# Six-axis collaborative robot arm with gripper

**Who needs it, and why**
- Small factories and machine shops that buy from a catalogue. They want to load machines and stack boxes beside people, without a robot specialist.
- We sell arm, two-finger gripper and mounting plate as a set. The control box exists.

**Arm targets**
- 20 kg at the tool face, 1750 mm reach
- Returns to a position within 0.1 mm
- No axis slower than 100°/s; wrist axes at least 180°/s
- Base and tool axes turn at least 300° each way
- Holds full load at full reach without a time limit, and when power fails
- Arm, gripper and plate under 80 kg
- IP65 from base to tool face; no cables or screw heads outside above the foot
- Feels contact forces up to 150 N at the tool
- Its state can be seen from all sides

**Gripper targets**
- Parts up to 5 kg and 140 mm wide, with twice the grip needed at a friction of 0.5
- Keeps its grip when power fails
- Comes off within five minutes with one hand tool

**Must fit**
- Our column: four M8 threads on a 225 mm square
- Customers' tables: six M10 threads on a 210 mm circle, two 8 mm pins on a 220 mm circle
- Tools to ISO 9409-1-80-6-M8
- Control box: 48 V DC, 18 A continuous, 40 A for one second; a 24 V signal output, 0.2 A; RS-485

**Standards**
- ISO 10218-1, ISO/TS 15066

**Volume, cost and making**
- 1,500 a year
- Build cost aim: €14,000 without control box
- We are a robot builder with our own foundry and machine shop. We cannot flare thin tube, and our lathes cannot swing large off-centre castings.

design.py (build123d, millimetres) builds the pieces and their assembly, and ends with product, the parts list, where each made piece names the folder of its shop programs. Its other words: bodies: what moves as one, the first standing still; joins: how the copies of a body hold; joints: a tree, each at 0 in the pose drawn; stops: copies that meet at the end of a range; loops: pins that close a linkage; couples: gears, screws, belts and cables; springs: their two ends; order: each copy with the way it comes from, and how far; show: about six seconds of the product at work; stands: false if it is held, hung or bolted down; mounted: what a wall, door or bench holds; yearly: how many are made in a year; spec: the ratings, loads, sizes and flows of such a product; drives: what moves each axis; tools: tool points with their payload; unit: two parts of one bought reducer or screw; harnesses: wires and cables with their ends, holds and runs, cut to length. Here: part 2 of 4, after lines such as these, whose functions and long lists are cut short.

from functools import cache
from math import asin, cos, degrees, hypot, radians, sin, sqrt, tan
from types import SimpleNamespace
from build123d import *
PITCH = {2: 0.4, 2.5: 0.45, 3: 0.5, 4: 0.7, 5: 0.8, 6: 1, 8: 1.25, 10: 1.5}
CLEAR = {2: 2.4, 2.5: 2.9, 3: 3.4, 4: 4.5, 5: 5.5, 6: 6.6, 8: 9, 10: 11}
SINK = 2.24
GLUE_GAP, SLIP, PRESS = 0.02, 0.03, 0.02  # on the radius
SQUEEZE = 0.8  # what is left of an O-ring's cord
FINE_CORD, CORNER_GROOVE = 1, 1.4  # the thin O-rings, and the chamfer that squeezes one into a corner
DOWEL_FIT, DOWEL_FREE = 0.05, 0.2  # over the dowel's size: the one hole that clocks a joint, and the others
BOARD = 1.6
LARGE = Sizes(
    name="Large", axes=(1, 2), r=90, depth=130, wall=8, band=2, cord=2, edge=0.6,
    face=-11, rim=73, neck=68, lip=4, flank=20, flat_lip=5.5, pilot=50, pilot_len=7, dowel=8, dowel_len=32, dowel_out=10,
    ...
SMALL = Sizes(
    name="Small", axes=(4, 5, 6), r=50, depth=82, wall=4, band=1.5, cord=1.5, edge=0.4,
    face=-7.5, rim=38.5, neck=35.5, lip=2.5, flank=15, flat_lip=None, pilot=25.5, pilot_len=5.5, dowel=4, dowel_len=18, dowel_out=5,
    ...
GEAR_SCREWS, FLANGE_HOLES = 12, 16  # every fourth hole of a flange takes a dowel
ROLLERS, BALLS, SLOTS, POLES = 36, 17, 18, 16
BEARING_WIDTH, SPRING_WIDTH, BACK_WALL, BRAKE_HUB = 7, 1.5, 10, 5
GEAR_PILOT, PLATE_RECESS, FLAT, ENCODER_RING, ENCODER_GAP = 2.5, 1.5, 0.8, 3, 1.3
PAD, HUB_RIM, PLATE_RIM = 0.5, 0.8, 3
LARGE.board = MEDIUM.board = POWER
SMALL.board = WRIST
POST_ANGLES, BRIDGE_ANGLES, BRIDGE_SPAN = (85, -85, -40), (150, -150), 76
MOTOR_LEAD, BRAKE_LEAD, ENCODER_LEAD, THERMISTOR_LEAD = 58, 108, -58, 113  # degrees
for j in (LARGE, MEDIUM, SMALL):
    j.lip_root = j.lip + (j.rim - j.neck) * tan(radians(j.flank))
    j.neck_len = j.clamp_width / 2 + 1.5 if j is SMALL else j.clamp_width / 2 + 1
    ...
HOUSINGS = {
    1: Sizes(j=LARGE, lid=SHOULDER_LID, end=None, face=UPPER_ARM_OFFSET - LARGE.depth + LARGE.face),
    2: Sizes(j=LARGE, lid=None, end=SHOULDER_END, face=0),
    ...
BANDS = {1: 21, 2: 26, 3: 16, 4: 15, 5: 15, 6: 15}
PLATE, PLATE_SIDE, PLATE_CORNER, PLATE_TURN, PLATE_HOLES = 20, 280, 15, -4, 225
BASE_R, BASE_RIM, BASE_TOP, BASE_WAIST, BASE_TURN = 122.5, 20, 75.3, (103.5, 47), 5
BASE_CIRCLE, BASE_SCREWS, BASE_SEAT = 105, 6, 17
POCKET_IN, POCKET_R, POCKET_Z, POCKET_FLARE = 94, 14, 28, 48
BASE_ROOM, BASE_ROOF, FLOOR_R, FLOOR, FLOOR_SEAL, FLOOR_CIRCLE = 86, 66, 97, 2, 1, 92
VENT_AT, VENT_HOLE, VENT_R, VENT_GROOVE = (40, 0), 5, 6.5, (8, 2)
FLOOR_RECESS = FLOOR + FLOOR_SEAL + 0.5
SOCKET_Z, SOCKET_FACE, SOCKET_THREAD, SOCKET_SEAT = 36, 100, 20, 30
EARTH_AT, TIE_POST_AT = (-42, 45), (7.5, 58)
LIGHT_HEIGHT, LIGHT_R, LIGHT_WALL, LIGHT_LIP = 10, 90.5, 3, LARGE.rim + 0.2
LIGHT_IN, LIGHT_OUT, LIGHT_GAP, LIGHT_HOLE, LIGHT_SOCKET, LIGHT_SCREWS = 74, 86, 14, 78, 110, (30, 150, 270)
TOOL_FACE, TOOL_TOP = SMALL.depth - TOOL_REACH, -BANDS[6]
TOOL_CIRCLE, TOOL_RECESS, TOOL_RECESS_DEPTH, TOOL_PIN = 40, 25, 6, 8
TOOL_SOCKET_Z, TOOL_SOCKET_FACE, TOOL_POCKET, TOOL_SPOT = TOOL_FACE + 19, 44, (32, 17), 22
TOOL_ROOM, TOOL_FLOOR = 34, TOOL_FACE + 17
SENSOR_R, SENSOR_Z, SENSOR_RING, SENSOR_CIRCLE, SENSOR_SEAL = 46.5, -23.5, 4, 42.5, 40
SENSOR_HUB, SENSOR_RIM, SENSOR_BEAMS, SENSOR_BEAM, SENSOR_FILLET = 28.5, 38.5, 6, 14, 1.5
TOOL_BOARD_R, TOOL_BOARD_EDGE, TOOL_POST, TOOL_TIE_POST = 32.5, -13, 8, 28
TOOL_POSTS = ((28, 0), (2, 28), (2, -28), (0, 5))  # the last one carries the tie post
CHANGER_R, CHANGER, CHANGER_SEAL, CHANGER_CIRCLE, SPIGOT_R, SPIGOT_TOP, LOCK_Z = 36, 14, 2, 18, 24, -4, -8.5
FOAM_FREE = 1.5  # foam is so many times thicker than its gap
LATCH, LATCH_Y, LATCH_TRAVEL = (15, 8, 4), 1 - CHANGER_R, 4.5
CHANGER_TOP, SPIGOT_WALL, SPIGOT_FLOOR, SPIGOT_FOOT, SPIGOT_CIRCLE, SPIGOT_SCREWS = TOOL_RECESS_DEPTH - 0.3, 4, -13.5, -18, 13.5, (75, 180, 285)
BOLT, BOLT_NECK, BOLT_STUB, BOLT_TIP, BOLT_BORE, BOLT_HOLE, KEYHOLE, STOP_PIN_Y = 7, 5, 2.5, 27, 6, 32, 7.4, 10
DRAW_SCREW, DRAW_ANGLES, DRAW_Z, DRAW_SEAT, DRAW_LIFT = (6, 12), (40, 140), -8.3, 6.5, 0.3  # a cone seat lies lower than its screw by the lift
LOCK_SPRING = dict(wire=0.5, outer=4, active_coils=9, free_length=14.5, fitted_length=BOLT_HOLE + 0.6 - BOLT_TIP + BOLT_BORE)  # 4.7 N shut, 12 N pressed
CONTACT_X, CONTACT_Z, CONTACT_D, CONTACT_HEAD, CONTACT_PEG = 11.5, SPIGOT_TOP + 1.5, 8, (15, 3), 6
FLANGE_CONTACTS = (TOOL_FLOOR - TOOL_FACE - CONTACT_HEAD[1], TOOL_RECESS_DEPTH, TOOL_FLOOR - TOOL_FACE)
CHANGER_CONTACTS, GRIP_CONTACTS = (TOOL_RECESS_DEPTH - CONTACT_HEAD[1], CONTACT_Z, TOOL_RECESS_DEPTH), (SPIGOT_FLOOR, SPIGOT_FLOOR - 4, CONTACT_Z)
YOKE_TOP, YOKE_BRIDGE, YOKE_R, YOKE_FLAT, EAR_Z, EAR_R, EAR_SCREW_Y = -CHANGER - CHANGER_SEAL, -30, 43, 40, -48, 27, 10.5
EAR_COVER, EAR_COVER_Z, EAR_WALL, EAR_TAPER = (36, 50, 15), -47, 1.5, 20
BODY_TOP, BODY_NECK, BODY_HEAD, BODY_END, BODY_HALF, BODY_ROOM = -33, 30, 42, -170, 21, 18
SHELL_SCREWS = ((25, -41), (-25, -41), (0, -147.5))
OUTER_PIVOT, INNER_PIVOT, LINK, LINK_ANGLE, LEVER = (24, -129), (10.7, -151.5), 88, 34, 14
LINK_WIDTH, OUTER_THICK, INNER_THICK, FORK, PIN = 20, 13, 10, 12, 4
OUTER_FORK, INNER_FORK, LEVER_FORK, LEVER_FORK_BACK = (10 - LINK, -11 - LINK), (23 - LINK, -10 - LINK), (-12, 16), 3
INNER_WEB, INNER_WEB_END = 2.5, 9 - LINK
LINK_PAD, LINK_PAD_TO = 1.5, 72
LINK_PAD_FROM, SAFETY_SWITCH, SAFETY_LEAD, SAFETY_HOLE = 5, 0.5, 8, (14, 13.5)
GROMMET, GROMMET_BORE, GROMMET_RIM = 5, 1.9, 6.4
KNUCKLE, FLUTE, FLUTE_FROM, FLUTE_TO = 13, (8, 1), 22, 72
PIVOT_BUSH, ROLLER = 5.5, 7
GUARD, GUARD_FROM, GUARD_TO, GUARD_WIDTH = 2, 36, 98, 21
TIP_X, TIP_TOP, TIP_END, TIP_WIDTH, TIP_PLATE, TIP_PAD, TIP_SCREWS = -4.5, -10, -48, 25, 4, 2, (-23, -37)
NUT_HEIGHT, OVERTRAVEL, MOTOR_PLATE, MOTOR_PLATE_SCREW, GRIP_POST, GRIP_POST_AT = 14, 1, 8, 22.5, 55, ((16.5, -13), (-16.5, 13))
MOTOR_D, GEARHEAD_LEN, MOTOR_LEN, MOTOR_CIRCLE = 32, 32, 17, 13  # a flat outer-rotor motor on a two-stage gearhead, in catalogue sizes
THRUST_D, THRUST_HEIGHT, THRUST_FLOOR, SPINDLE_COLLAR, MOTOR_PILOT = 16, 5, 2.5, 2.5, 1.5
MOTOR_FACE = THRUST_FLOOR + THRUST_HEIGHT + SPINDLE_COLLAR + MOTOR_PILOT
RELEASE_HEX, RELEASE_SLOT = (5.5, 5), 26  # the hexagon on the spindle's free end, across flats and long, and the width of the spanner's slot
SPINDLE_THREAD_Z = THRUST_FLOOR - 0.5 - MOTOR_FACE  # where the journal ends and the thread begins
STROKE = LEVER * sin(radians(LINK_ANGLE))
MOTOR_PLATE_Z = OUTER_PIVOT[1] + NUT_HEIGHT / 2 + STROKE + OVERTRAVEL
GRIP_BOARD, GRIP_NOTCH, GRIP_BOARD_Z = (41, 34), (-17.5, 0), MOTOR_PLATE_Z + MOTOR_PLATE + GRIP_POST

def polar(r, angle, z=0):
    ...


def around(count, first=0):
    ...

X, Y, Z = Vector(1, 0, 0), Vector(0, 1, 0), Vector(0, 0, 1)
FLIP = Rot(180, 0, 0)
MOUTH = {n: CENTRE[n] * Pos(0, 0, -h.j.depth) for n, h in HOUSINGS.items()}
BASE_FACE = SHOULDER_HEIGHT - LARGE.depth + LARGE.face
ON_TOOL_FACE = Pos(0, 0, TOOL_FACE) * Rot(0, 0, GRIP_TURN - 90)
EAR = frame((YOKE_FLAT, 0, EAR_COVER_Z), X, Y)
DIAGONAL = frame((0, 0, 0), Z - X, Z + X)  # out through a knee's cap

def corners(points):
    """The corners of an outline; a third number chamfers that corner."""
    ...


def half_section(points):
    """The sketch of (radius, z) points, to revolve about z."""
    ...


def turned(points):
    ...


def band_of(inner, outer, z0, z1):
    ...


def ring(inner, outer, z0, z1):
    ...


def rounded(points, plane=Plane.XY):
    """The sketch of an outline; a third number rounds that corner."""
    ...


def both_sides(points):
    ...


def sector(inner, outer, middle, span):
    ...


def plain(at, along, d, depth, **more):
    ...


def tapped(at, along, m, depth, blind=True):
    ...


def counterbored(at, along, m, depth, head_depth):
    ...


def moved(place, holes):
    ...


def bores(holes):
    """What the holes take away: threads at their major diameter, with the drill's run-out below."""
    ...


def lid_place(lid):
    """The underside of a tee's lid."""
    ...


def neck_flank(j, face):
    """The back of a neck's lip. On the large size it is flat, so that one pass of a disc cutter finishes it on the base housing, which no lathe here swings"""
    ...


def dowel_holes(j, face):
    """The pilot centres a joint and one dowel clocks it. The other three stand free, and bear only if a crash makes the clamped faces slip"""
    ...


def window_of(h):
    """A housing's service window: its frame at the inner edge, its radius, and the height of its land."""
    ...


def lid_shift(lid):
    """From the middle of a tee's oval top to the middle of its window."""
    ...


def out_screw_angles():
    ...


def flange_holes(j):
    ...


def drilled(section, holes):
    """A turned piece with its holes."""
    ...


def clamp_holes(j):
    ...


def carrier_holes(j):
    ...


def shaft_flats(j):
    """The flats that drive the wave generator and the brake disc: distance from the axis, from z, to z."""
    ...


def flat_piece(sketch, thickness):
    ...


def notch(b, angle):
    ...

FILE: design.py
def make_encoder_board(j):
    """Lies between the two encoder rings and reads one with each side. Their poles are so fine that under 0.5 % of a ring's field reaches the other's reader."""
    b = j.board
    with BuildPart() as board:
        with BuildSketch():
            add(sector(j.tube / 2 + 2, b.r, 0, 2 * POST_ANGLES[0] + 18))
            add(notch(b, MOTOR_LEAD), mode=Mode.SUBTRACT)
            with Locations(*(polar(b.post_r, a) for a in POST_ANGLES)):
                Circle(b.screw / 2 + 0.1, mode=Mode.SUBTRACT)
        extrude(amount=BOARD)
    return board.part


# ---------------------------------------------------------------- bought units of a joint, in its frame

def race(j, r):
    """The V of the crossed roller race in a face at radius r, running with z."""
    middle, half = j.ring_r + 0.5, j.roller * 0.75
    return [(r, j.race_z - half + 0.5), (middle + (half if r > middle else -half), j.race_z), (r, j.race_z + half - 0.5)]


def make_outer_ring(j):
    bore, seal_end = j.ring_r + 1, j.gear_z + j.seal
    return drilled([(j.ring_r + j.seal, j.gear_z), (j.gear_r, j.gear_z, j.edge), (j.gear_r, j.gear_end - j.brim), (bore, j.gear_end - j.brim), *race(j, bore)[::-1],
                    (bore, seal_end), (j.ring_r + j.seal, seal_end)],
                   [plain(polar(j.gear_circle, a, j.gear_z), Z, CLEAR[j.gear_screw], j.gear_end) for a in around(GEAR_SCREWS, 15)])


def make_rollers(j):
    with BuildPart() as rollers:
        revolve(half_section(band_of(j.ring_r + 0.2, j.ring_r + 0.8, j.race_z - 0.5, j.race_z + 0.5)), Axis.Z)
        with Locations(*(Rot(0, 0, a) * Pos(j.ring_r + 0.5, 0, j.race_z) * Rot(0, 45 * (-1) ** k, 0) for k, a in enumerate(around(ROLLERS, 5)))):
            Cylinder(j.roller / 2, j.roller * 0.95)
    return rollers.part


def make_output_ring(j):
    """Toothed ring and inner race in one; the teeth are left off"""
    teeth_end, end = j.wave_z + j.wave, j.gear_end - j.brim - 1
    return drilled([(j.pitch_r + 1, j.ring_z, CORNER_GROOVE), (j.ring_r, j.ring_z, j.edge), *race(j, j.ring_r), (j.ring_r, end), (j.pitch_r + 2, end), (j.pitch_r + 2, teeth_end),
                    (j.pitch_r + 0.05, teeth_end), (j.pitch_r + 0.05, j.wave_z), (j.pitch_r + 1, j.wave_z)], output_ring_holes(j))


def output_ring_holes(j):
    grip = j.face + j.out_screw + 0.5 + j.out_len - j.ring_z + 2 * PITCH[j.out_screw]
    return ([tapped(polar(j.out_circle, a, j.ring_z), Z, j.out_screw, grip, False) for a in out_screw_angles()]
            + [plain(polar(j.out_circle, a, j.ring_z), Z, j.dowel + DOWEL_FREE, j.dowel + 2) for a in around(4)])


def flexspline_holes(j):
    return ([plain(polar(j.gear_circle, a, j.gear_end), -Z, CLEAR[j.gear_screw], j.brim) for a in around(GEAR_SCREWS, 15)]
            + [tapped(polar(j.gear_circle, a, j.gear_end), -Z, j.tie_screw, j.brim, False) for a in around(2)])


def make_flexspline(j):
    inner, brim = j.pitch_r - 1.2, j.gear_end - j.brim
    return drilled([(inner, j.wave_z), (j.pitch_r, j.wave_z), (j.pitch_r, j.wave_z + j.wave), (inner + 0.6, j.wave_z + j.wave + 2), (inner + 0.6, brim), (j.gear_r, brim),
                    (j.gear_r, j.gear_end), (j.ring_r + 1, j.gear_end), (j.ring_r + 1, j.gear_end - 1.5), (j.ring_r - 1, j.gear_end - 1.5), (j.ring_r - 1, brim + 0.6), (inner, brim + 0.6)],
                   flexspline_holes(j))


def d_hole(r, flat, z0, z1):
    with BuildPart() as hole:
        revolve(half_section(band_of(0, r, z0, z1)), Axis.Z)
        split(bisect_by=Plane((flat, 0, 0), z_dir=-X))
    return hole.part


def make_wave_generator(j):
    """The cam in its thin ball bearing, its hub between the shaft's shoulder and the front bearing; drawn round"""
    outer, ball, end = j.pitch_r - 1.25, j.wave * 0.32, j.wave_z + j.wave
    with BuildPart() as wave:
        revolve(half_section(band_of(outer - 1.2, outer, j.wave_z, end)), Axis.Z)
        revolve(half_section(band_of(0, outer - 2 * ball - 0.4, j.wave_z, end)), Axis.Z)
        revolve(half_section(band_of(0, j.shaft / 2 + 3, j.nose_z, j.wave_z)), Axis.Z)
        with Locations(*(Rot(0, 0, a) * Pos(outer - 0.8 - ball, 0, j.wave_z + j.wave / 2) * Rot(0, 90, 0) for a in around(BALLS, 10))):
            Sphere(ball)
        add(d_hole(j.shaft / 2 + 1 + GLUE_GAP, shaft_flats(j)[0][0] + GLUE_GAP, j.nose_z, end), mode=Mode.SUBTRACT)
    return wave.part


def make_lip_seal(shaft, outer, width):
    lip = shaft + 0.4 * (outer - shaft)
    return turned([(lip, 0), (outer, 0), (outer, width), (outer - 0.9, width), (outer - 0.9, 1.2), (lip + 0.6, 1.2), (shaft + 1, width - 0.5), (shaft - 0.1, width - 1)])


def make_stator_core(j):
    bore, yoke = j.rotor + 0.6, j.stator * 0.89
    with BuildPart() as core:
        with BuildSketch(Plane.XY.offset(j.stack_z)):
            Circle(j.stator)
            Circle(yoke, mode=Mode.SUBTRACT)
            with PolarLocations((bore + yoke) / 2, SLOTS, MOTOR_LEAD):
                Rectangle(yoke - bore + 1, bore * 0.16)
            Circle(bore, mode=Mode.SUBTRACT)
        extrude(amount=j.stack)
    return core.part


def make_winding(j):
    inner, outer, tooth = j.rotor + 2, j.stator * 0.87, (j.rotor + 0.6) * 0.16
    end = j.stack_z + j.stack + j.coil
    with BuildPart() as winding:
        with BuildSketch(Plane.XY.offset(j.stack_z - j.coil)):
            with PolarLocations(0, SLOTS, MOTOR_LEAD):
                Polygon((inner, -inner * 0.16), (outer, -outer * 0.16), (outer, outer * 0.16), (inner, inner * 0.16), align=None)
        extrude(amount=j.stack + 2 * j.coil - 1)
        with BuildSketch(Plane.XY.offset(j.stack_z)):
            with PolarLocations((inner + outer) / 2, SLOTS, MOTOR_LEAD):
                Rectangle(outer - inner + 1, tooth)
        extrude(amount=j.stack, mode=Mode.SUBTRACT)
        revolve(half_section(band_of(j.lead_r - j.lead_hole / 2, j.lead_r + j.lead_hole / 3, end - 1, end)), Axis.Z)
    return winding.part


def make_rotor(j):
    with BuildPart() as rotor:
        with BuildSketch(Plane.XY.offset(j.stack_z)):
            Circle(j.rotor)
            with PolarLocations(j.rotor, POLES):
                Rectangle(j.rotor * 0.2, j.rotor * 0.06, mode=Mode.SUBTRACT)
            Circle(j.shaft / 2 + 1.5 + GLUE_GAP, mode=Mode.SUBTRACT)
        extrude(amount=j.stack)
    return rotor.part


def ball_row(r):
    """The balls are drawn as one ridge in the inner ring's race"""
    return [(r, BEARING_WIDTH / 2 - 1.4), (r - 0.9, BEARING_WIDTH / 2 - 0.6), (r - 0.9, BEARING_WIDTH / 2 + 0.6), (r, BEARING_WIDTH / 2 + 1.4)]


def make_bearing_inner(j):
    r = j.shaft / 2
    return turned([(r, 0, 0.4), (r + 1.8, 0), *ball_row(r + 1.8), (r + 1.8, BEARING_WIDTH), (r, BEARING_WIDTH, 0.4)])


def make_bearing_outer(j):
    r, seal, w = j.bearing / 2, j.shaft / 2 + 1.85, BEARING_WIDTH
    return turned([(seal, 0.5), (r - 1.8, 0.5), (r - 1.8, 0), (r, 0, 0.4), (r, w, 0.4), (r - 1.8, w), (r - 1.8, w - 0.5), (seal, w - 0.5), *ball_row(seal)[::-1]])


def make_wave_spring(j):
    """Pressed from 3 mm to its fitted height; its waves are left off"""
    return ring(j.bearing / 2 - 2.5, j.bearing / 2 - 0.4, 0, SPRING_WIDTH)


def make_circlip(j):
    """Snap ring SW, without lugs."""
    groove, thick, wide = j.circlip
    return flat_piece(sector(groove / 2, groove / 2 + wide, 180, 345), thick)


def make_brake_body(j):
    """Magnet body with coil and springs, armature, three spacers and end plate."""
    bore, disc = j.shaft / 2 + 3, j.back_end + j.magnet + j.disc
    with BuildPart() as brake:
        revolve(half_section([(bore, j.back_end), (j.brake, j.back_end, j.edge), (j.brake, disc - j.disc - 0.3), (j.brake - 2, disc - j.disc - 0.3), (j.brake - 2, disc - j.disc),
                              (j.brake, disc - j.disc), (j.brake, disc), (bore, disc)]), Axis.Z)
        revolve(half_section(band_of(bore, j.brake, disc + j.disc, j.brake_end)), Axis.Z)
        with Locations(*(polar(j.brake_circle, a, disc + j.disc / 2) for a in around(3, 30))):
            Cylinder(j.brake_screw * 0.9, j.disc)
        add(bores([plain(polar(j.brake_circle, a, j.back_end), Z, CLEAR[j.brake_screw], j.brake_len) for a in around(3, 30)]), mode=Mode.SUBTRACT)
    return brake.part


def make_brake_disc(j):
    """Released. The disc floats on the teeth of its hub; they are drawn as one"""
    hub, r, z = j.shaft / 2 + 2.3, j.brake_circle - j.brake_screw - 0.5, j.back_end + j.magnet + j.disc
    with BuildPart() as disc:
        revolve(half_section([(0, j.back_end + BRAKE_HUB), (hub, j.back_end + BRAKE_HUB), (hub, z + 0.1), (r, z + 0.1), (r, z + j.disc - 0.1), (0, z + j.disc - 0.1)]), Axis.Z)
        add(d_hole(j.shaft / 2 - 0.5 + GLUE_GAP, shaft_flats(j)[1][0] + GLUE_GAP, j.back_end, j.brake_end), mode=Mode.SUBTRACT)
    return disc.part


def make_encoder_ring(j, seat):
    return turned([(seat + GLUE_GAP, 0, 0.2), (j.encoder, 0), (j.encoder, ENCODER_RING), (seat + GLUE_GAP, ENCODER_RING)])


# ---------------------------------------------------------------- standard parts

@cache
def make_screw(m, length):
    """ISO 4762"""
    head = {2: 3.8, 2.5: 4.5, 3: 5.5, 4: 7, 5: 8.5, 6: 10, 10: 16}[m] / 2
    with BuildPart() as screw:
        revolve(half_section([(0, -length), (m / 2, -length, 0.1 * m), (m / 2, 0), (head, 0), (head, m, 0.1 * m), (0, m)]), Axis.Z)
        with BuildSketch(Plane.XY.offset(m)):
            RegularPolygon(0.4 * m, 6, major_radius=False)
        extrude(amount=-0.55 * m, mode=Mode.SUBTRACT)
    return screw.part


@cache
def make_sunk_screw(m, length):
    """ISO 10642"""
    with BuildPart() as screw:
        revolve(half_section([(0, -length), (m / 2, -length, 0.1 * m), (m / 2, (1 - SINK) * m / 2), (SINK * m / 2, 0), (0, 0)]), Axis.Z)
        with BuildSketch():
            RegularPolygon(0.32 * m, 6, major_radius=False)
        extrude(amount=-0.44 * m, mode=Mode.SUBTRACT)
    return screw.part


@cache
def make_pin(d, length):
    """ISO 2338"""
    return turned([(0, 0), (d / 2, 0, d / 10), (d / 2, length, d / 10), (0, length)])


@cache
def make_post(m, length):
    """A hexagon spacer with a stud below and a thread above."""
    with BuildPart() as post:
        with BuildSketch():
            RegularPolygon(m * 0.9, 6, major_radius=False)
        extrude(amount=length)
        revolve(half_section([(0, 0), (0, -2 * m), (m / 2, -2 * m, 0.3), (m / 2, 0)]), Axis.Z)
        revolve(half_section(band_of(0, m / 2, length - 2 * m, length)), Axis.Z, mode=Mode.SUBTRACT)
    return post.part


@cache
def make_o_ring(bore, cord):
    """An O-ring as it lies squeezed inside a bore of that radius."""
    with BuildPart() as seal:
        with BuildSketch(Plane.XZ):
            with Locations((bore - SQUEEZE * cord / 2, 0)):
                Circle(cord / 2)
        revolve(axis=Axis.Z)
    return seal.part


# ---------------------------------------------------------------- plate and base

def plate_holes():
    turn = BASE_TURN - PLATE_TURN
    return ([tapped(polar(BASE_CIRCLE, a, PLATE), -Z, 10, PLATE, False) for a in around(BASE_SCREWS, turn)]
            + [plain(polar(BASE_CIRCLE + 5, a, PLATE), -Z, 8, 12, ream=True, blind=True) for a in around(2, turn + 30)]
            + [counterbored((x * PLATE_HOLES / 2, y * PLATE_HOLES / 2, PLATE), -Z, 8, PLATE, 9) for x in (1, -1) for y in (1, -1)]
            + [tapped((x * PLATE_SIDE / 2, y, PLATE / 2), -X * x, 8, 16) for x in (1, -1) for y in (22.5, -22.5)])


def make_pedestal_plate():
    with BuildPart() as plate:
        with BuildSketch() as outline:
            Rectangle(PLATE_SIDE, PLATE_SIDE)
            chamfer(outline.vertices(), PLATE_CORNER)
        extrude(amount=PLATE)
        for end in (0, -1):
            chamfer(plate.faces().sort_by(Axis.Z)[end].edges(), 1)
        add(bores(plate_holes()), mode=Mode.SUBTRACT)
    return plate.part


def base_flank():
    return Edge.make_three_point_arc((BASE_R, BASE_RIM), BASE_WAIST, (LARGE.r, BASE_TOP))


def base_section():
    """From the top of the hollow flank, over the neck and through the inside, to its foot."""
    j, recess = LARGE, FLOOR_RECESS
    return [(j.r, BASE_TOP), (LIGHT_R - LIGHT_WALL - 0.1, BASE_TOP), (LIGHT_R - LIGHT_WALL - 0.1, BASE_TOP + 1), (j.rim, BASE_TOP + 1),
            (j.rim, BASE_FACE - j.neck_len), (j.neck, BASE_FACE - j.neck_len), *neck_flank(j, BASE_FACE),
            (j.rim, BASE_FACE, 0.3), (j.pilot, BASE_FACE, j.edge), (j.pilot, BASE_ROOF), (BASE_ROOM - 3, BASE_ROOF), (BASE_ROOM, recess),
            (FLOOR_R + 0.3, recess), (FLOOR_R + 0.3, 0), (BASE_R, 0, 1), (BASE_R, BASE_RIM)]


def base_pockets():
    """The six scallops that make room for the mounting screws."""
    apex, reach = POCKET_IN + POCKET_R - POCKET_R / sin(radians(POCKET_FLARE)), 35
    wide = reach * tan(radians(POCKET_FLARE))
    with BuildPart() as pocket:
        extrude(rounded([(apex, 0, POCKET_R), (apex + reach, -wide), (apex + reach, wide)], Plane.XY.offset(POCKET_Z)), BASE_TOP - POCKET_Z, dir=Z, taper=-1.5)
    return [Rot(0, 0, a) * pocket.part for a in around(BASE_SCREWS)]


def base_holes():
    return (dowel_holes(LARGE, BASE_FACE)
            + [tapped(polar((LIGHT_IN + LIGHT_OUT) / 2, a, BASE_TOP + 1), -Z, 2.5, 6) for a in LIGHT_SCREWS]
            + [plain(polar(LIGHT_HOLE, 90, BASE_TOP + 1), -Z, 8, BASE_TOP + 1 - BASE_ROOF)]
            + [counterbored(polar(BASE_CIRCLE, a, POCKET_Z), -Z, 10, POCKET_Z, POCKET_Z - BASE_SEAT) for a in around(BASE_SCREWS)]
            + [plain(polar(BASE_CIRCLE + 5, a, 0), Z, 8.05, 9, ream=True, blind=True) for a in around(2, 30)]
            + [tapped(polar(FLOOR_CIRCLE, a, FLOOR_RECESS), Z, 3, 7) for a in around(6, 30)]
            + [tapped((*at, BASE_ROOF), Z, 4, 9.5) for at in (EARTH_AT, TIE_POST_AT)]
            + [plain((0, BASE_R, SOCKET_Z), -Y, SOCKET_THREAD, BASE_R - BASE_ROOM + 4, pitch=1.5, head=(SOCKET_SEAT, BASE_R - SOCKET_FACE))])


def make_base():
    with BuildPart() as base:
        with BuildSketch(Plane.XZ):
            with BuildLine():
                add(base_flank())
                Polyline(*corners(base_section()))
            make_face()
        revolve(axis=Axis.Z)
        add(base_pockets(), mode=Mode.SUBTRACT)
        add(bores(base_holes()), mode=Mode.SUBTRACT)
        with Locations((0, BASE_ROOM, 0)):  # the vent's way out through the foot, at the back
            Box(VENT_GROOVE[0], BASE_R, 2 * VENT_GROOVE[1], align=(Align.CENTER, Align.MIN, Align.CENTER), mode=Mode.SUBTRACT)
    return base.part


def floor_holes():
    return [plain(polar(FLOOR_CIRCLE, a, 0), Z, CLEAR[3], FLOOR, sink=SINK * 3) for a in around(6, 30)]


def vent_hole():
    return plain((*VENT_AT, 0), Z, VENT_HOLE, FLOOR)


def make_base_floor():
    return drilled(band_of(0, FLOOR_R, 0, FLOOR), [*floor_holes(), vent_hole()])


def make_vent():
    """Lets the sealed arm breathe, so that warm air doesn't lift the lids"""
    return ring(0, VENT_R, 0, 0.3)


def make_floor_gasket():
    return drilled(band_of(BASE_ROOM, FLOOR_R, 0, FLOOR_SEAL), [plain(h.at, Z, h.d, FLOOR_SEAL) for h in floor_holes()])


def make_socket(thread, length, flange, nose, pins):
    """A round panel socket on z = 0, with its thread below."""
    with BuildPart() as socket:
        revolve(half_section([(0, -length), (thread / 2, -length, 0.5), (thread / 2, 0), (flange / 2, 0), (flange / 2, flange / 8, 0.3), (flange * 0.42, flange / 8),
                              (flange * 0.42, nose, 0.4), (flange * 0.35, nose), (flange * 0.35, nose - 1.5), (0, nose - 1.5)]), Axis.Z)
        with Locations((0, 0, nose - 1.5), *(polar(flange * 0.21, a, nose - 1.5) for a in around(pins - 1))):
            Cylinder(flange * 0.035, 6, mode=Mode.SUBTRACT)
    return socket.part


def diffuser_section():
    inner = LIGHT_R - LIGHT_WALL
    return [(inner, 0), (LIGHT_R, 0), (LIGHT_R - 0.2, LIGHT_HEIGHT, 0.4), (LIGHT_LIP, LIGHT_HEIGHT), (LIGHT_LIP, LIGHT_HEIGHT - 2), (inner - 0.2, LIGHT_HEIGHT - 2, 0.5)]


def make_diffuser():
    """Bonded with sealant at its foot and its lip, which shuts the lamps' room."""
    return turned(diffuser_section())


def make_light_board():
    with BuildPart() as board:
        with BuildSketch():
            add(sector(LIGHT_IN, LIGHT_OUT, 270, 360 - 2 * LIGHT_GAP))
            with Locations(*(polar((LIGHT_IN + LIGHT_OUT) / 2, a) for a in LIGHT_SCREWS)):
                Circle(1.35, mode=Mode.SUBTRACT)
        extrude(amount=BOARD)
    return board.part


# ---------------------------------------------------------------- tool flange, in the sixth joint's frame

def sensor_section():
    """The beams run into the hub with a fillet"""
    j, top = SMALL, SENSOR_Z + SENSOR_RING
    with BuildSketch(Plane.XZ) as section:
        Polygon(*corners([(j.pilot, SENSOR_Z, 0.4), (SENSOR_R - SLIP, SENSOR_Z, 0.5), (SENSOR_R - SLIP, top, 0.3), (SENSOR_HUB, top), (SENSOR_HUB, TOOL_TOP), (j.neck, TOOL_TOP),
                          (j.neck, j.face - j.lip_root), (j.rim, j.face - j.lip), (j.rim, j.face, 0.3), (j.pilot, j.face, j.edge)]), align=None)
        fillet(section.vertices().sort_by_distance((SENSOR_HUB, top, 0))[0], SENSOR_FILLET)
    return section.sketch


def sensor_window():
    """The opening between two beams."""
    with BuildSketch() as window:
        add(sector(SENSOR_HUB + 0.2, SENSOR_RIM, 180 / SENSOR_BEAMS, 360 / SENSOR_BEAMS))
        with PolarLocations(SENSOR_HUB, SENSOR_BEAMS):
            Rectangle(SENSOR_HUB, SENSOR_BEAM, mode=Mode.SUBTRACT)
        fillet(window.vertices(), 2.2)
    return window.sketch


def sensor_holes():
    return dowel_holes(SMALL, SMALL.face) + [plain(polar(SENSOR_CIRCLE, a, SENSOR_Z), Z, CLEAR[3], SENSOR_RING) for a in around(12, 15)]


def make_force_sensor():
    """Six free beams join hub and ring. They strain 0.01 % at 400 N and 0.1 % at 100 N m, and bear the wrist's 107 N m with 280 MPa"""
    with BuildPart() as sensor:
        revolve(sensor_section(), Axis.Z)
        with BuildSketch(Plane.XY.offset(SENSOR_Z)):
            with PolarLocations(0, SENSOR_BEAMS):
                add(sensor_window())
        extrude(amount=SENSOR_RING + SENSOR_FILLET, mode=Mode.SUBTRACT)
        add(bores(sensor_holes()), mode=Mode.SUBTRACT)
    return sensor.part


def make_sensor_potting():
    """Soft silicone in a window keeps water out and carries no load"""
    return flat_piece(sensor_window(), SENSOR_RING - 1)


def contact_holes(top, seat, end):
    """A contact block's bore from z = top down to end, with its head's seat and the hole for its peg"""
    head = (CONTACT_HEAD[0], top - seat) if top > seat else None
    return [plain((CONTACT_X, 0, top), -Z, CONTACT_D, top - end, head=head), plain((CONTACT_X + CONTACT_PEG, 0, seat), -Z, 2, 2, blind=True)]


def make_contact_block(seat, bottom, top):
    """Four poles; it sits on its head, and a peg clocks it"""
    with BuildPart() as block:
        revolve(half_section(band_of(0, CONTACT_HEAD[0] / 2 - 0.1, 0, CONTACT_HEAD[1])), Axis.Z)
        revolve(half_section([(0, bottom - seat), (CONTACT_D / 2 - GLUE_GAP, bottom - seat, 0.4), (CONTACT_D / 2 - GLUE_GAP, top - seat, 0.4), (0, top - seat)]), Axis.Z)
        with Locations((CONTACT_PEG, 0, 0)):
            Cylinder(0.95, 3.6)
    return block.part


def tool_section():
    recess, gland = TOOL_FACE + TOOL_RECESS_DEPTH, SENSOR_Z - SQUEEZE * FINE_CORD
    return [(TOOL_RECESS, TOOL_FACE, 0.5), (SMALL.r, TOOL_FACE, 1), (SMALL.r, TOOL_TOP, 0.4), (SENSOR_R, TOOL_TOP, 0.5), (SENSOR_R, SENSOR_Z),
            (SENSOR_SEAL, SENSOR_Z), (SENSOR_SEAL, gland), (SENSOR_RIM, gland),
            (SENSOR_RIM, SENSOR_Z - 3), (TOOL_ROOM, SENSOR_Z - 7), (TOOL_ROOM, TOOL_FLOOR), (0, TOOL_FLOOR), (0, recess), (TOOL_RECESS, recess)]


def recess_holes():
    """The changer's screw and pin holes are blind, and the potted contacts lie flush: without the changer the face is sealed, and takes any ISO 9409 tool"""
    return moved(ON_TOOL_FACE, [*(tapped(polar(CHANGER_CIRCLE, a, TOOL_RECESS_DEPTH), Z, 5, 7) for a in around(4, 45)),
                                plain((0, STOP_PIN_Y, TOOL_RECESS_DEPTH), Z, PIN + 0.02, 4, ream=True, blind=True),
                                *contact_holes(FLANGE_CONTACTS[2], FLANGE_CONTACTS[0], TOOL_RECESS_DEPTH)])


def tool_holes():
    return ([tapped(polar(TOOL_CIRCLE, a, TOOL_FACE), Z, 8, 16) for a in around(6, 30)]
            + [plain(polar(TOOL_CIRCLE, 0, TOOL_FACE), Z, TOOL_PIN, 8, ream=True, blind=True)]
            + recess_holes()
            + [tapped(polar(SENSOR_CIRCLE, a, SENSOR_Z), -Z, 3, 8) for a in around(12, 15)]
            + [tapped((x, y, TOOL_FLOOR), -Z, 2.5, 6) for x, y in TOOL_POSTS]
            + [plain((-TOOL_SOCKET_FACE, 0, TOOL_SOCKET_Z), X, 8, TOOL_SOCKET_FACE - TOOL_ROOM + 3.5, pitch=1, blind=True)])


def make_tool_flange():
    with BuildPart() as flange:
        revolve(half_section(tool_section()), Axis.Z)
        with BuildSketch(Plane((-TOOL_SOCKET_FACE, 0, TOOL_SOCKET_Z), x_dir=Y, z_dir=-X)):
            RectangleRounded(*TOOL_POCKET, 3.5)
            Circle(TOOL_SPOT / 2)
        extrude(amount=10, mode=Mode.SUBTRACT)
        add(bores(tool_holes()), mode=Mode.SUBTRACT)
    return flange.part


def make_gauge_foil():
    """A ring on the hub, with a tab of gauges along each beam."""
    with BuildPart() as foil:
        with BuildSketch():
            Circle(SENSOR_HUB)
            with PolarLocations((SENSOR_HUB + SENSOR_RIM) / 2 - 1, SENSOR_BEAMS):
                Rectangle(SENSOR_RIM - SENSOR_HUB, SENSOR_BEAM - 0.5)
            Circle(SMALL.pilot + 0.5, mode=Mode.SUBTRACT)
        extrude(amount=-0.3)
    return foil.part


def make_tool_board():
    with BuildPart() as board:
        with BuildSketch():
            Circle(TOOL_BOARD_R)
            split(bisect_by=Plane.YZ.offset(TOOL_BOARD_EDGE))
            with Locations(*TOOL_POSTS):
                Circle(1.35, mode=Mode.SUBTRACT)
        extrude(amount=BOARD)
    return board.part


# ---------------------------------------------------------------- gripper, from the middle of the tool face

def changer_section():
    return [(SPIGOT_R, -CHANGER, 0.5), (CHANGER_R, -CHANGER, 0.4), (CHANGER_R, 0, 0.4), (TOOL_RECESS - SLIP, 0), (TOOL_RECESS - SLIP, CHANGER_TOP, 0.5), (0, CHANGER_TOP),
            (0, SPIGOT_TOP), (SPIGOT_R, SPIGOT_TOP)]

def changer_holes():
    floor = LATCH_Y + LATCH_TRAVEL
    return ([counterbored(polar(CHANGER_CIRCLE, a, SPIGOT_TOP), Z, 5, CHANGER_TOP - SPIGOT_TOP, 5.5) for a in around(4, 45)]
            + contact_holes(CHANGER_TOP, CHANGER_CONTACTS[0], SPIGOT_TOP)
            + [plain((CONTACT_X, 0, SPIGOT_TOP), Z, CONTACT_D, 3, head=(CONTACT_D + 1, 2)),
               plain((0, STOP_PIN_Y, CHANGER_TOP), -Z, PIN, CHANGER_TOP - SPIGOT_TOP, ream=True),
               plain((0, floor, LOCK_Z), Y, BOLT, BOLT_HOLE - floor, ream=True, blind=True)])


def draw_holes():
    return [tapped(polar(CHANGER_R, a, DRAW_Z), polar(-1, a), DRAW_SCREW[0], CHANGER_R - SPIGOT_R + 0.3, False) for a in DRAW_ANGLES]


def make_draw_screw():
    """ISO 4027, from the apex of its point. At 3 N m the two draw the spigot against the changer's roof with 3 kN, and hold the gripper whatever the button does"""
    m, length = DRAW_SCREW
    tip = m / 8
    with BuildPart() as screw:
        revolve(half_section([(0, tip), (tip, tip), (m / 2, m / 2), (m / 2, tip + length, 0.1 * m), (0, tip + length)]), Axis.Z)
        with BuildSketch(Plane.XY.offset(tip + length)):
            RegularPolygon(m / 4, 6, major_radius=False)
        extrude(amount=-0.55 * m, mode=Mode.SUBTRACT)
    return screw.part


def make_changer():
    """The arm's half of the quick changer. The gripper's contact block enters its roof off centre, so the gripper goes on one way only."""
    with BuildPart() as changer:
        revolve(half_section(changer_section()), Axis.Z)
        with BuildSketch(Plane((0, LATCH_Y + LATCH_TRAVEL, LOCK_Z), x_dir=X, z_dir=-Y)):
            RectangleRounded(LATCH[0] + 0.4, LATCH[1] + 0.4, 2.2)
        extrude(amount=2 * LATCH_TRAVEL, mode=Mode.SUBTRACT)
        add(bores(changer_holes() + draw_holes()), mode=Mode.SUBTRACT)
    return changer.part


def bolt_section(stock=0):
    r, neck, length = BOLT / 2 - GLUE_GAP + stock, BOLT_NECK / 2, LATCH_TRAVEL
    groove = lambda floor, z0, z1: [(r, z0, 0.3 + stock), (floor, z0), (floor, z1), (r, z1, 0.3 + stock)]
    near, far, stop, stub = -SPIGOT_R - 0.1, SPIGOT_R + 0.1 - length, STOP_PIN_Y + PIN / 2, LATCH_Y - BOLT_STUB + 0.2
    return [(0, stub), (neck - GLUE_GAP, stub, 0.3), (neck - GLUE_GAP, LATCH_Y), (r, LATCH_Y, 0.2 + stock), *groove(neck, near - length, near),
            *groove(neck - 0.5, stop - PIN - length - 0.3, stop), *groove(neck, far - length, far), (r, BOLT_TIP, 0.4 + stock), (0, BOLT_TIP)]


def bolt_holes():
    return [plain((0, 0, BOLT_TIP), -Z, LOCK_SPRING["outer"] + 0.2, BOLT_BORE - 0.6, blind=True)]


def make_lock_bolt():
    """Lies free in the spigot's two keyholes, and carries the gripper while the draw screws are slack. With its button 1.5 under the changer's face, its necks come to the slots; the stop pin runs in its third groove"""
    return drilled(bolt_section(), bolt_holes())


def make_lock_spring():
    return ring(LOCK_SPRING["outer"] / 2 - LOCK_SPRING["wire"], LOCK_SPRING["outer"] / 2, 0, LOCK_SPRING["fitted_length"])


def make_latch_plate():
    """The button on the lock bolt."""
    with BuildPart() as latch:
        with BuildSketch():
            RectangleRounded(LATCH[0], LATCH[1], 2)
        extrude(amount=LATCH[2])
        Cylinder(BOLT_NECK / 2, 2 * BOLT_STUB, mode=Mode.SUBTRACT)
    return latch.part


def make_changer_seal():
    return ring(SPIGOT_R, CHANGER_R - 0.5, 0, FOAM_FREE * CHANGER_SEAL)


def make_wire_collar():
    """Shuts in the wires between yoke and body"""
    return ring(7.5, 11, 0, FOAM_FREE * (YOKE_BRIDGE - BODY_TOP))


def ear_dome(inset):
    """An ear cover's outside, or with an inset its inside, carried on into the yoke."""
    width, height, corner = EAR_COVER
    with BuildPart() as dome:
        with BuildSketch(Plane.XY.offset(EAR_WALL - inset)):
            RectangleRounded(width - 1.5 * inset, height - 1.5 * inset, corner - 0.75 * inset)
        extrude(amount=8, dir=-Z, taper=-EAR_TAPER)
    return dome.part


def ear_flank():
    """The turned yoke as far as its flat, seen from a cover."""
    return (EAR.inverse() * Rot(0, 0, 180) * turned(yoke_section())) & ring(0, 2 * YOKE_R, -YOKE_FLAT / 2, 0)


def make_ear_cover():
    """Hides an ear's screws; its rim follows the yoke."""
    with BuildPart() as cover:
        add(ear_dome(0))
        add([ear_dome(EAR_WALL), ear_flank()], mode=Mode.SUBTRACT)
    return cover.part


def yoke_section():
    return [(0, EAR_Z - EAR_R), (YOKE_R - 5, EAR_Z - EAR_R), (YOKE_R, EAR_Z - 11), (YOKE_R, EAR_Z + 9), (CHANGER_R - 1, YOKE_TOP), (SPIGOT_R, YOKE_TOP, 0.4), (SPIGOT_R, SPIGOT_FOOT), (0, SPIGOT_FOOT)]


def changer_spigot_section():
    r, bore = SPIGOT_R - SLIP, SPIGOT_R - SPIGOT_WALL
    return [(0, SPIGOT_FOOT), (r, SPIGOT_FOOT, 0.5), (r, SPIGOT_TOP, 0.6), (bore, SPIGOT_TOP), (bore, SPIGOT_FLOOR), (0, SPIGOT_FLOOR)]


def changer_spigot_holes():
    """Its screws are unevenly spaced, and so clock it."""
    return ([plain(polar(SPIGOT_CIRCLE, a, SPIGOT_FLOOR), -Z, CLEAR[5], SPIGOT_FLOOR - SPIGOT_FOOT, sink=SINK * 5) for a in SPIGOT_SCREWS]
            + [plain((0, -SPIGOT_R, LOCK_Z), Y, KEYHOLE, 2 * SPIGOT_R), *contact_holes(SPIGOT_FLOOR, SPIGOT_FLOOR, SPIGOT_FOOT)])


def draw_seats():
    return [plain(polar(SPIGOT_R, a, DRAW_Z - DRAW_LIFT), polar(-1, a), 2, SPIGOT_WALL + 0.2, sink=DRAW_SEAT) for a in DRAW_ANGLES]


def make_changer_spigot():
    """The gripper's half of the changer: a steel cup with two keyholes for the bolt and two cone seats for the draw screws"""
    with BuildPart() as spigot:
        revolve(half_section(changer_spigot_section()), Axis.Z)
        with Locations((0, 0, LOCK_Z)):  # the slots of the keyholes
            Box(BOLT_NECK + 0.2, 3 * SPIGOT_R, BOLT, align=(Align.CENTER, Align.CENTER, Align.MIN), mode=Mode.SUBTRACT)
        add(bores(changer_spigot_holes() + draw_seats()), mode=Mode.SUBTRACT)
    return spigot.part


def ear_screws():
    return [(side, y) for side in (1, -1) for y in (EAR_SCREW_Y, -EAR_SCREW_Y)]


def yoke_holes():
    return ([counterbored((side * YOKE_FLAT, y, EAR_Z), -X * side, 4, YOKE_FLAT - BODY_NECK, 4.5) for side, y in ear_screws()]
            + [tapped(polar(SPIGOT_CIRCLE, a, SPIGOT_FOOT), -Z, 5, 8.8) for a in SPIGOT_SCREWS]
            + [plain((CONTACT_X, 0, SPIGOT_FOOT), -Z, CONTACT_D, SPIGOT_FOOT - YOKE_BRIDGE)])


def make_yoke():
    """The gripper's bracket."""
    with BuildPart() as yoke:
        revolve(half_section(yoke_section()), Axis.Z)
        side_view = both_sides([(EAR_R, EAR_Z - EAR_R, EAR_R - 1), (EAR_R, YOKE_BRIDGE, 7), (YOKE_R + 5, YOKE_BRIDGE), (YOKE_R + 5, 0)])
        extrude(rounded(side_view, Plane.YZ), YOKE_FLAT, both=True, mode=Mode.INTERSECT)
        with Locations((0, 0, YOKE_BRIDGE)):
            Box(2 * BODY_NECK + 0.1, 3 * YOKE_R, 3 * EAR_R, align=(Align.CENTER, Align.CENTER, Align.MAX), mode=Mode.SUBTRACT)
        add(bores(yoke_holes()), mode=Mode.SUBTRACT)
    return yoke.part


def shell_holes(side):
    """side: -1 the front shell, 1 the back one, which takes the screws' heads."""
    holes = [plain((s * OUTER_PIVOT[0], side * (LINK_WIDTH / 2 + 0.2), OUTER_PIVOT[1]), Y * side, PIN + SLIP, 6, ream=True, blind=True) for s in (1, -1)]
    holes += [plain((s * INNER_PIVOT[0], side * (LINK_WIDTH / 2 + 0.2), INNER_PIVOT[1]), Y * side, PIN + SLIP, BODY_HALF - LINK_WIDTH / 2, ream=True) for s in (1, -1)]
    holes += [tapped((s * BODY_NECK, side * EAR_SCREW_Y, EAR_Z), -X * s, 4, 9.5, False) for s in (1, -1)]
    if side < 0:
        return holes + [tapped((x, 0, z), -Y, 3, 8) for x, z in SHELL_SCREWS]
    return (holes + [counterbored((x, BODY_HALF, z), -Y, 3, BODY_HALF, 7) for x, z in SHELL_SCREWS]
            + [plain((s * MOTOR_PLATE_SCREW, BODY_HALF, MOTOR_PLATE_Z + MOTOR_PLATE / 2), -Y, CLEAR[3], BODY_HALF - BODY_ROOM, sink=SINK * 3) for s in (1, -1)])


def make_shell(side):
    """One half of the gripper's body, from the parting at y = 0."""
    pivot_z, stop, ledge = OUTER_PIVOT[1], SHELL_SCREWS[2][1], 16
    outline = both_sides([(18, BODY_END, 14), (BODY_HEAD, -150, 26), (BODY_HEAD, -128, 22), (BODY_NECK, -111, 25), (BODY_NECK, BODY_TOP, 8)])
    motor_room = both_sides([(ledge, MOTOR_PLATE_Z), (ledge, MOTOR_PLATE_Z - 4, 3.5), (26.5, MOTOR_PLATE_Z - 4, 3.5), (26.5, EAR_Z - 4, 3.5), (21, EAR_Z - 4), (21, BODY_TOP - 3.5, 3.5)])
    link_room = both_sides([(60, BODY_END - 5), (60, pivot_z + 3.5), (OUTER_PIVOT[0] + KNUCKLE + 1.5, pivot_z + 3.5), (33, pivot_z + 9, 3.5), (20, pivot_z + 9), (20, MOTOR_PLATE_Z)])
    guard_room = both_sides([(60, BODY_END - 5), (60, BODY_END + 11)])
    cable_way = band_of(CONTACT_X - 5, CONTACT_X + 5, BODY_TOP - 5, BODY_TOP + 1)
    lead_way = [(side * x, *more) for x, *more in (  # a safety switch's lead swings round the inner pivot
        (2, -156, 3.5), (2, -164.5, 3.5), (24, -164.5, 8), (24, -141, 3.5), (18, -135, 3.5), (18, MOTOR_PLATE_Z + 1), (9.5, MOTOR_PLATE_Z + 1), (9.5, -141, 3.5), (15.5, -147, 3.5), (15.5, -156, 4.5))]
    with BuildPart() as shell:
        extrude(rounded(outline, Plane.XZ), BODY_HALF, dir=Y * side)
        fillet(shell.faces().sort_by(Axis((0, 0, 0), Y * side))[-1].edges(), 3)
        for room, depth in ((motor_room, BODY_ROOM), (lead_way, BODY_ROOM), (link_room, LINK_WIDTH / 2 + 0.2), (guard_room, LINK_WIDTH / 2 + GUARD + 0.5), (cable_way, 5)):
            extrude(rounded(room, Plane.XZ), depth, dir=Y * side, mode=Mode.SUBTRACT)
        with Locations((0, side * BODY_ROOM, MOTOR_PLATE_Z + MOTOR_PLATE + 0.1)):  # ledge and rib take the spindle's thrust from the motor plate
            Box(2 * ledge, 3, 5, align=(Align.CENTER, Align.CENTER, Align.MIN))
        with BuildSketch(Plane.XZ):  # the boss that stops the nut
            with Locations((0, stop)):
                Circle(pivot_z - STROKE - NUT_HEIGHT / 2 - stop)
        extrude(amount=LINK_WIDTH / 2 + 1, dir=Y * side)
        if side < 0:  # the release spanner's way to the spindle's hexagon
            tip = MOTOR_PLATE_Z + MOTOR_FACE + spindle_end()
            slot = both_sides([(RELEASE_SLOT / 2, tip, 2), (RELEASE_SLOT / 2, tip + RELEASE_HEX[1], 2)])
            extrude(rounded(slot, Plane.XZ), BODY_HALF + 1, dir=Y * side, mode=Mode.SUBTRACT)
        add(bores(shell_holes(side)), mode=Mode.SUBTRACT)
    return shell.part


def lever_end():
    return (-LEVER * cos(radians(LINK_ANGLE)), LEVER * sin(radians(LINK_ANGLE)))


def pin_holes(width, running=(), fixed=()):
    return [plain((x, width / 2, z), -Y, PIN + play, width, ream=True) for places, play in ((running, 0.05), (fixed, SLIP)) for x, z in places]


def fork_gap(root, tip, back=25):
    """The gap between a link's cheeks, from its root to beyond its tip, and from the inner side as far as x = back."""
    with BuildPart() as gap:
        extrude(rounded(both_sides([(FORK / 2, root, 3.5), (FORK / 2, tip)]), Plane.YZ.offset(back)), 50, dir=-X)
    return gap.part


def outer_link_holes():
    return [plain((0, LINK_WIDTH / 2, 0), -Y, PIVOT_BUSH, LINK_WIDTH, ream=True), *pin_holes(LINK_WIDTH, fixed=[(0, -LINK), lever_end()])]


def make_outer_link():
    """Hangs from its pivot along -z; the nut works its forked lever."""
    half = OUTER_THICK / 2
    with BuildPart() as link:
        with BuildSketch(Plane.XZ) as side:
            SlotCenterPoint((0, -LINK / 2), (0, 0), OUTER_THICK)
            SlotCenterPoint(Vector(lever_end()) / 2, lever_end(), 2 * PIN)
            Polygon((half - 4, -5 - LINK), (half + 4, 0.5 - LINK), (half + 4, 4 - LINK), (half - 1, 11 - LINK), align=None)
            add(rounded([(0, 0), (half, 0), (*tuple(polar(KNUCKLE, -LINK_ANGLE - 8))[:2], 2), (half, -KNUCKLE - 1)]))
            fillet(side.vertices().sort_by_distance((-half, 0, 0))[0], 3)
        extrude(amount=LINK_WIDTH / 2, both=True)
        add([fork_gap(*OUTER_FORK), fork_gap(*LEVER_FORK, LEVER_FORK_BACK)], mode=Mode.SUBTRACT)
        with BuildSketch(Plane.YZ.offset(half)):
            SlotCenterPoint((0, -(FLUTE_FROM + FLUTE_TO) / 2), (0, -FLUTE_FROM), FLUTE[0])
        extrude(amount=-FLUTE[1], mode=Mode.SUBTRACT)
        add(bores(outer_link_holes()), mode=Mode.SUBTRACT)
    return link.part


def make_pivot_bush():
    return ring(PIN / 2 + GLUE_GAP, PIVOT_BUSH / 2, 0, (LINK_WIDTH - FORK) / 2)


def roller_section(stock=0):
    half = FORK / 2 - 0.2
    return [(PIN / 2 + GLUE_GAP - stock, -half), (ROLLER / 2 + stock, -half, 0.3), (ROLLER / 2 + stock, half, 0.3), (PIN / 2 + GLUE_GAP - stock, half)]


def make_lever_roller():
    return turned(roller_section())


def inner_link_holes():
    return pin_holes(LINK_WIDTH - 0.6, [(0, 0)], [(0, -LINK)])


def make_inner_link():
    """A web shuts the inner side of its fork, and backs the safety switch."""
    with BuildPart() as link:
        with BuildSketch(Plane.XZ):
            SlotCenterPoint((0, -LINK / 2), (0, 0), INNER_THICK)
        extrude(amount=LINK_WIDTH / 2 - 0.3, both=True)
        add([fork_gap(INNER_WEB_END, INNER_FORK[1]), Rot(0, 0, 180) * fork_gap(*INNER_FORK, INNER_THICK / 2 - INNER_WEB)], mode=Mode.SUBTRACT)
        add(bores(inner_link_holes()), mode=Mode.SUBTRACT)
    return link.part


def make_link_guard():
    """Covers the gap between a finger's two links."""
    with BuildPart() as guard:
        with BuildSketch():
            RectangleRounded(GUARD_WIDTH, GUARD_TO - GUARD_FROM, 6)
        extrude(amount=GUARD)
    return guard.part


def link_strip(thickness):
    with BuildPart() as strip:
        with BuildSketch():
            RectangleRounded(LINK_PAD_TO - LINK_PAD_FROM, LINK_WIDTH - 1, 1)
        extrude(amount=thickness)
    return strip.part


def make_safety_switch():
    """Lies under the whole of a link's pad. 10 N between the inner links stop the motor, and the gripper opens"""
    return link_strip(SAFETY_SWITCH)


def make_lead_grommet():
    """Grips a safety switch's lead in the motor plate, and keeps it off the hole's edges"""
    bore, r, rim = GROMMET_BORE / 2, GROMMET / 2, GROMMET_RIM / 2
    return turned([(bore, -1), (rim, -1, 0.3), (rim, 0), (r + 0.05, 0), (r + 0.05, MOTOR_PLATE + 1, 0.6), (bore, MOTOR_PLATE + 1)])


def make_link_pad():
    return link_strip(LINK_PAD)


def knuckle():
    """From a finger's inner pin to its outer pin."""
    return (OUTER_PIVOT[0] - INNER_PIVOT[0], OUTER_PIVOT[1] - INNER_PIVOT[1])


def finger_holes():
    return pin_holes(FORK - 0.3, [(0, 0), knuckle()]) + [plain((TIP_X + 6, 0, z), -X, CLEAR[3], 6, sink=SINK * 3) for z in TIP_SCREWS]


def make_finger():
    with BuildPart() as finger:
        with BuildSketch(Plane.XZ):
            SlotCenterPoint(Vector(knuckle()) / 2, knuckle(), -2 * TIP_X)
            Polygon((TIP_X, 0), (TIP_X, TIP_END + 5), (TIP_X + 4, TIP_END + 5), (TIP_X + 6, TIP_END + 7), (TIP_X + 6, -12), (-TIP_X, 0), align=None)
        extrude(amount=FORK / 2 - 0.15, both=True)
        add(bores(finger_holes()), mode=Mode.SUBTRACT)
    return finger.part


def tip_sketch():
    return rounded(both_sides([(TIP_WIDTH / 2, TIP_END, 9), (TIP_WIDTH / 2, TIP_TOP, 2)]))


def tip_holes():
    return [tapped((0, z, 0), Z, 3, TIP_PLATE, False) for z in TIP_SCREWS]


def make_fingertip():
    with BuildPart() as tip:
        extrude(tip_sketch(), TIP_PLATE, dir=Z)
        add(bores(tip_holes()), mode=Mode.SUBTRACT)
    return tip.part


def make_finger_pad():
    return flat_piece(tip_sketch(), TIP_PAD)


def nut_holes():
    return [tapped((0, 0, NUT_HEIGHT / 2), -Z, 8, NUT_HEIGHT, False)]


def make_drive_nut():
    """Rides on the spindle between the levers' cheeks, whose rollers run in its slots"""
    with BuildPart() as nut:
        with BuildSketch(Plane.XZ):
            Rectangle(31, NUT_HEIGHT)
            for side in (1, -1):
                SlotCenterPoint((side * 16, 0), (side * (OUTER_PIVOT[0] - LEVER - 0.3), 0), ROLLER + 0.1, mode=Mode.SUBTRACT)
        extrude(amount=FORK / 2 - 0.2, both=True)
        Box(8, LINK_WIDTH + 0.2, NUT_HEIGHT)
        add(bores(nut_holes()), mode=Mode.SUBTRACT)
    return nut.part


def motor_plate_holes():
    return ([plain((0, 0, 0), Z, 8.5, MOTOR_FACE)] + [counterbored((0, y, 0), Z, 3, MOTOR_FACE, 3.3) for y in (MOTOR_CIRCLE, -MOTOR_CIRCLE)]
            + [tapped(at, Z, 3, MOTOR_PLATE, False) for at in GRIP_POST_AT] + [plain(Vector(SAFETY_HOLE) * side, Z, GROMMET, MOTOR_PLATE) for side in (1, -1)]
            + [tapped((side * MOTOR_PLATE_SCREW, BODY_ROOM, MOTOR_PLATE / 2), -Y, 3, 8) for side in (1, -1)])


def make_motor_plate():
    """Its bore holds the thrust bearing under the spindle's collar, so that the grip doesn't pull on the gearhead"""
    with BuildPart() as plate:
        with BuildSketch():
            RectangleRounded(52, 2 * BODY_ROOM, 2)
        extrude(amount=MOTOR_PLATE)
        revolve(half_section(band_of(0, MOTOR_D / 2, MOTOR_PLATE, MOTOR_FACE)), Axis.Z)
        revolve(half_section(band_of(0, THRUST_D / 2 + 0.01, THRUST_FLOOR, MOTOR_FACE)), Axis.Z, mode=Mode.SUBTRACT)
        add(bores(motor_plate_holes()), mode=Mode.SUBTRACT)
    return plate.part


def gripper_motor_holes():
    return [tapped((0, y, 0), Z, 3, 5, False) for y in (MOTOR_CIRCLE, -MOTOR_CIRCLE)]


def make_gripper_motor():
    """In opening, the spindle's collar bears on the gearhead's bronze pilot."""
    pilot, r, end = (THRUST_D / 2 - SLIP, 0.05 - MOTOR_PILOT), MOTOR_D / 2, GEARHEAD_LEN + MOTOR_LEN
    seam = [(r, GEARHEAD_LEN - 0.4), (r - 0.4, GEARHEAD_LEN), (r, GEARHEAD_LEN + 0.4)]
    return drilled([(3.03, pilot[1]), (*pilot, 0.3), (pilot[0], 0), (r, 0, 0.4), *seam, (r, end, 1), (0, end), (0, 10), (3.03, 10)], gripper_motor_holes())


def spindle_end():
    return 0.5 - MOTOR_FACE - 2 * STROKE - OVERTRAVEL - NUT_HEIGHT


def make_spindle():
    """Its journal is a slip fit in the F8-16M thrust bearing, whose shaft washer is shut in between the collar and the balls. A spanner on its hexagon opens the fingers without power, until the nut meets the spanner at a gap of 130 mm"""
    collar, under, journal = THRUST_D / 2 - 0.5, -MOTOR_PILOT - SPINDLE_COLLAR, 4 - SLIP
    thread_end = spindle_end() + RELEASE_HEX[1]
    with BuildPart() as spindle:
        revolve(half_section([(0, thread_end), (4, thread_end, 0.7), (4, SPINDLE_THREAD_Z), (journal, SPINDLE_THREAD_Z), (journal, under),
                              (collar, under), (collar, -MOTOR_PILOT), (3, -MOTOR_PILOT), (3, 9.9), (0, 9.9)]), Axis.Z)
        with BuildSketch(Plane.XY.offset(spindle_end())):
            RegularPolygon(RELEASE_HEX[0] / 2, 6, major_radius=False)
        extrude(amount=RELEASE_HEX[1])
    return spindle.part


def make_thrust_seat():
    return ring(4.1, THRUST_D / 2, 0, 1.5)


def make_thrust_race():
    """The shaft washer with its balls."""
    with BuildPart() as race:
        revolve(half_section(band_of(4, THRUST_D / 2 - 0.1, THRUST_HEIGHT - 1.5, THRUST_HEIGHT)), Axis.Z)
        with Locations(*(Rot(0, 0, a) * Pos(6, 0, 2.72) * Rot(0, 90, 0) for a in around(9))):
            Sphere(1.2)
    return race.part


def make_gripper_board():
    with BuildPart() as board:
        with BuildSketch():
            RectangleRounded(*GRIP_BOARD, 2)
            with Locations(*GRIP_POST_AT):
                Circle(1.6, mode=Mode.SUBTRACT)
            SlotCenterPoint((-GRIP_BOARD[0], GRIP_NOTCH[1]), GRIP_NOTCH, 7, mode=Mode.SUBTRACT)
        extrude(amount=BOARD)
    return board.part


# ---------------------------------------------------------------- where the pieces sit

def circle_of(r, z, angles, turn=Pos()):
    return [Pos(polar(r, a, z)) * turn for a in angles]


def in_holes(place, holes, sunk=0):
    """Screws on the seats of their holes."""
    return [place * Plane(h.at + h.along * (h.head[1] if h.head else sunk), z_dir=-h.along).location for h in holes]


@cache
def joint_pieces(n):
    """Each kind of piece in joint n: its name, what carries it (case, rotor or output), and its seats."""
    h, j, b = HOUSINGS[n], HOUSINGS[n].j, HOUSINGS[n].j.board
    at = lambda *heights: [Pos(0, 0, z) for z in heights]
    bearings = at(j.front_z, j.rear_z)
    halves = [Pos(0, 0, j.face) * Rot(0, 0, a) for a in around(2)]
    centre, (window, _, land) = Pos(0, 0, j.depth), window_of(h)
    kinds = {
        "housing": ("case", [centre]),
        "cover": ("case", [centre * lid_place(h.lid) * Pos(-lid_shift(h.lid), 0, 0) if h.lid else centre * DIAGONAL]),
        "cover seal": ("case", [centre * window * Pos(0, 0, land + 0.7 * j.cord)]),
        "snap ring": ("case", [] if h.lid else [centre * window]),
        "band": ("output", at(-BANDS[n])),
        "output flange": ("output", at(0)),
        "flange seal": ("output", at(j.face - j.pilot_len / 2)),
        "hub seal": ("output", at(j.ring_z + SQUEEZE * FINE_CORD / 2)),
        "dowel": ("output", circle_of(j.out_circle, j.face - j.dowel_out, around(4))),
        "output screw": ("output", in_holes(Pos(), [hole for hole in flange_holes(j) if hole.head])),
        "clamp": ("output", halves),
        "clamp screw": ("output", [seat for half in halves for seat in in_holes(half, clamp_holes(j)[:1])]),
        "cable tube": ("output", at(0)),
        "wave spring": ("output", at(j.front_z - SPRING_WIDTH)),
        "front bearing": ("output", bearings[:1]),
        "output ring": ("output", at(0)),
        "output encoder ring": ("output", at(j.encoder_z + BOARD + ENCODER_GAP)),
        "outer ring": ("case", at(0)),
        "roller set": ("case", at(0)),
        "flexspline": ("case", at(0)),
        "output seal": ("case", at(j.gear_z)),
        "gear screw": ("case", circle_of(j.gear_circle, j.gear_z, around(GEAR_SCREWS, 15), FLIP)),
        "seal plate": ("case", at(0)),
        "brim seal": ("case", at(j.gear_end + SQUEEZE * FINE_CORD / 2)),
        "shaft seal": ("case", [Pos(0, 0, j.gear_end + PLATE_RECESS - 1.5) * FLIP]),
        "motor carrier": ("case", at(0)),
        "carrier seal": ("case", at(j.groove_z)),
        "carrier screw": ("case", in_holes(Pos(), [hole for hole in carrier_holes(j) if hole.head])),
        "stator": ("case", at(0)),
        "winding": ("case", at(0)),
        "rear bearing": ("case", bearings[1:]),
        "brake": ("case", at(0)),
        "brake screw": ("case", circle_of(j.brake_circle, j.brake_end, around(3, 30))),
        "encoder post": ("case", circle_of(b.post_r, j.back_end, POST_ANGLES)),
        "encoder board": ("case", at(j.encoder_z)),
        "board post": ("case", circle_of(b.post_r, j.encoder_z + BOARD, POST_ANGLES)),
        "heat bridge": ("case", at(j.back_end)),
        "thermal pad": ("case", at(j.board_z - PAD)),
        "drive board": ("case", at(j.board_z)),
        "cable guide": ("case", at(0)),
        "board screw": ("case", circle_of(b.post_r, j.board_top, POST_ANGLES)),
        "bridge screw": ("case", circle_of(b.post_r, j.board_top, BRIDGE_ANGLES)),
        "motor shaft": ("rotor", at(0)),
        "rotor": ("rotor", at(0)),
        "wave generator": ("rotor", at(0)),
        "bearing inner ring": ("rotor", bearings),
        "circlip": ("rotor", at(j.back_end)),
        "brake disc": ("rotor", at(0)),
        "motor encoder ring": ("rotor", at(j.encoder_z - ENCODER_GAP - ENCODER_RING))}
    cover = f"{j.name} {'lid' if h.lid else 'cap'}"
    names = {"housing": f"{AXES[n].capitalize()} housing", "cover": cover, "cover seal": f"{cover} seal", "band": "Base band" if n == 1 else f"{j.name} band",
             **{kind: f"{b.name} {kind}" for kind in ("board post", "thermal pad", "drive board", "board screw")}}
    return {kind: (names.get(kind, f"{j.name} {kind}"), part, seats) for kind, (part, seats) in kinds.items()}


def copies(n, *kinds):
    """The names of joint n's copies of these kinds."""
    names = []
    for kind in kinds:
        name, _, seats = joint_pieces(n)[kind]
        before = sum(len(earlier) for other, _, earlier in (joint_pieces(k)[kind] for k in range(1, n)) if other == name)
        names += numbered(name, len(seats), before + 1)
    return names


def one(n, kind):
    return copies(n, kind)[0]


def numbered(name, count, first=1):
    return [f"{name}-{k}" for k in range(first, first + count)]


def fitted(piece, kind, *axes):
    """The copies of a joint piece on these axes."""
    return [(OUTPUT if joint_pieces(n)[kind][1] == "output" else MOUTH)[n] * seat * piece for n in axes for seat in joint_pieces(n)[kind][2]]


def each(places, piece):
    return [place * piece for place in places]


AXES = {1: "base", 2: "shoulder", 3: "elbow", 4: "wrist 1", 5: "wrist 2", 6: "wrist 3"}
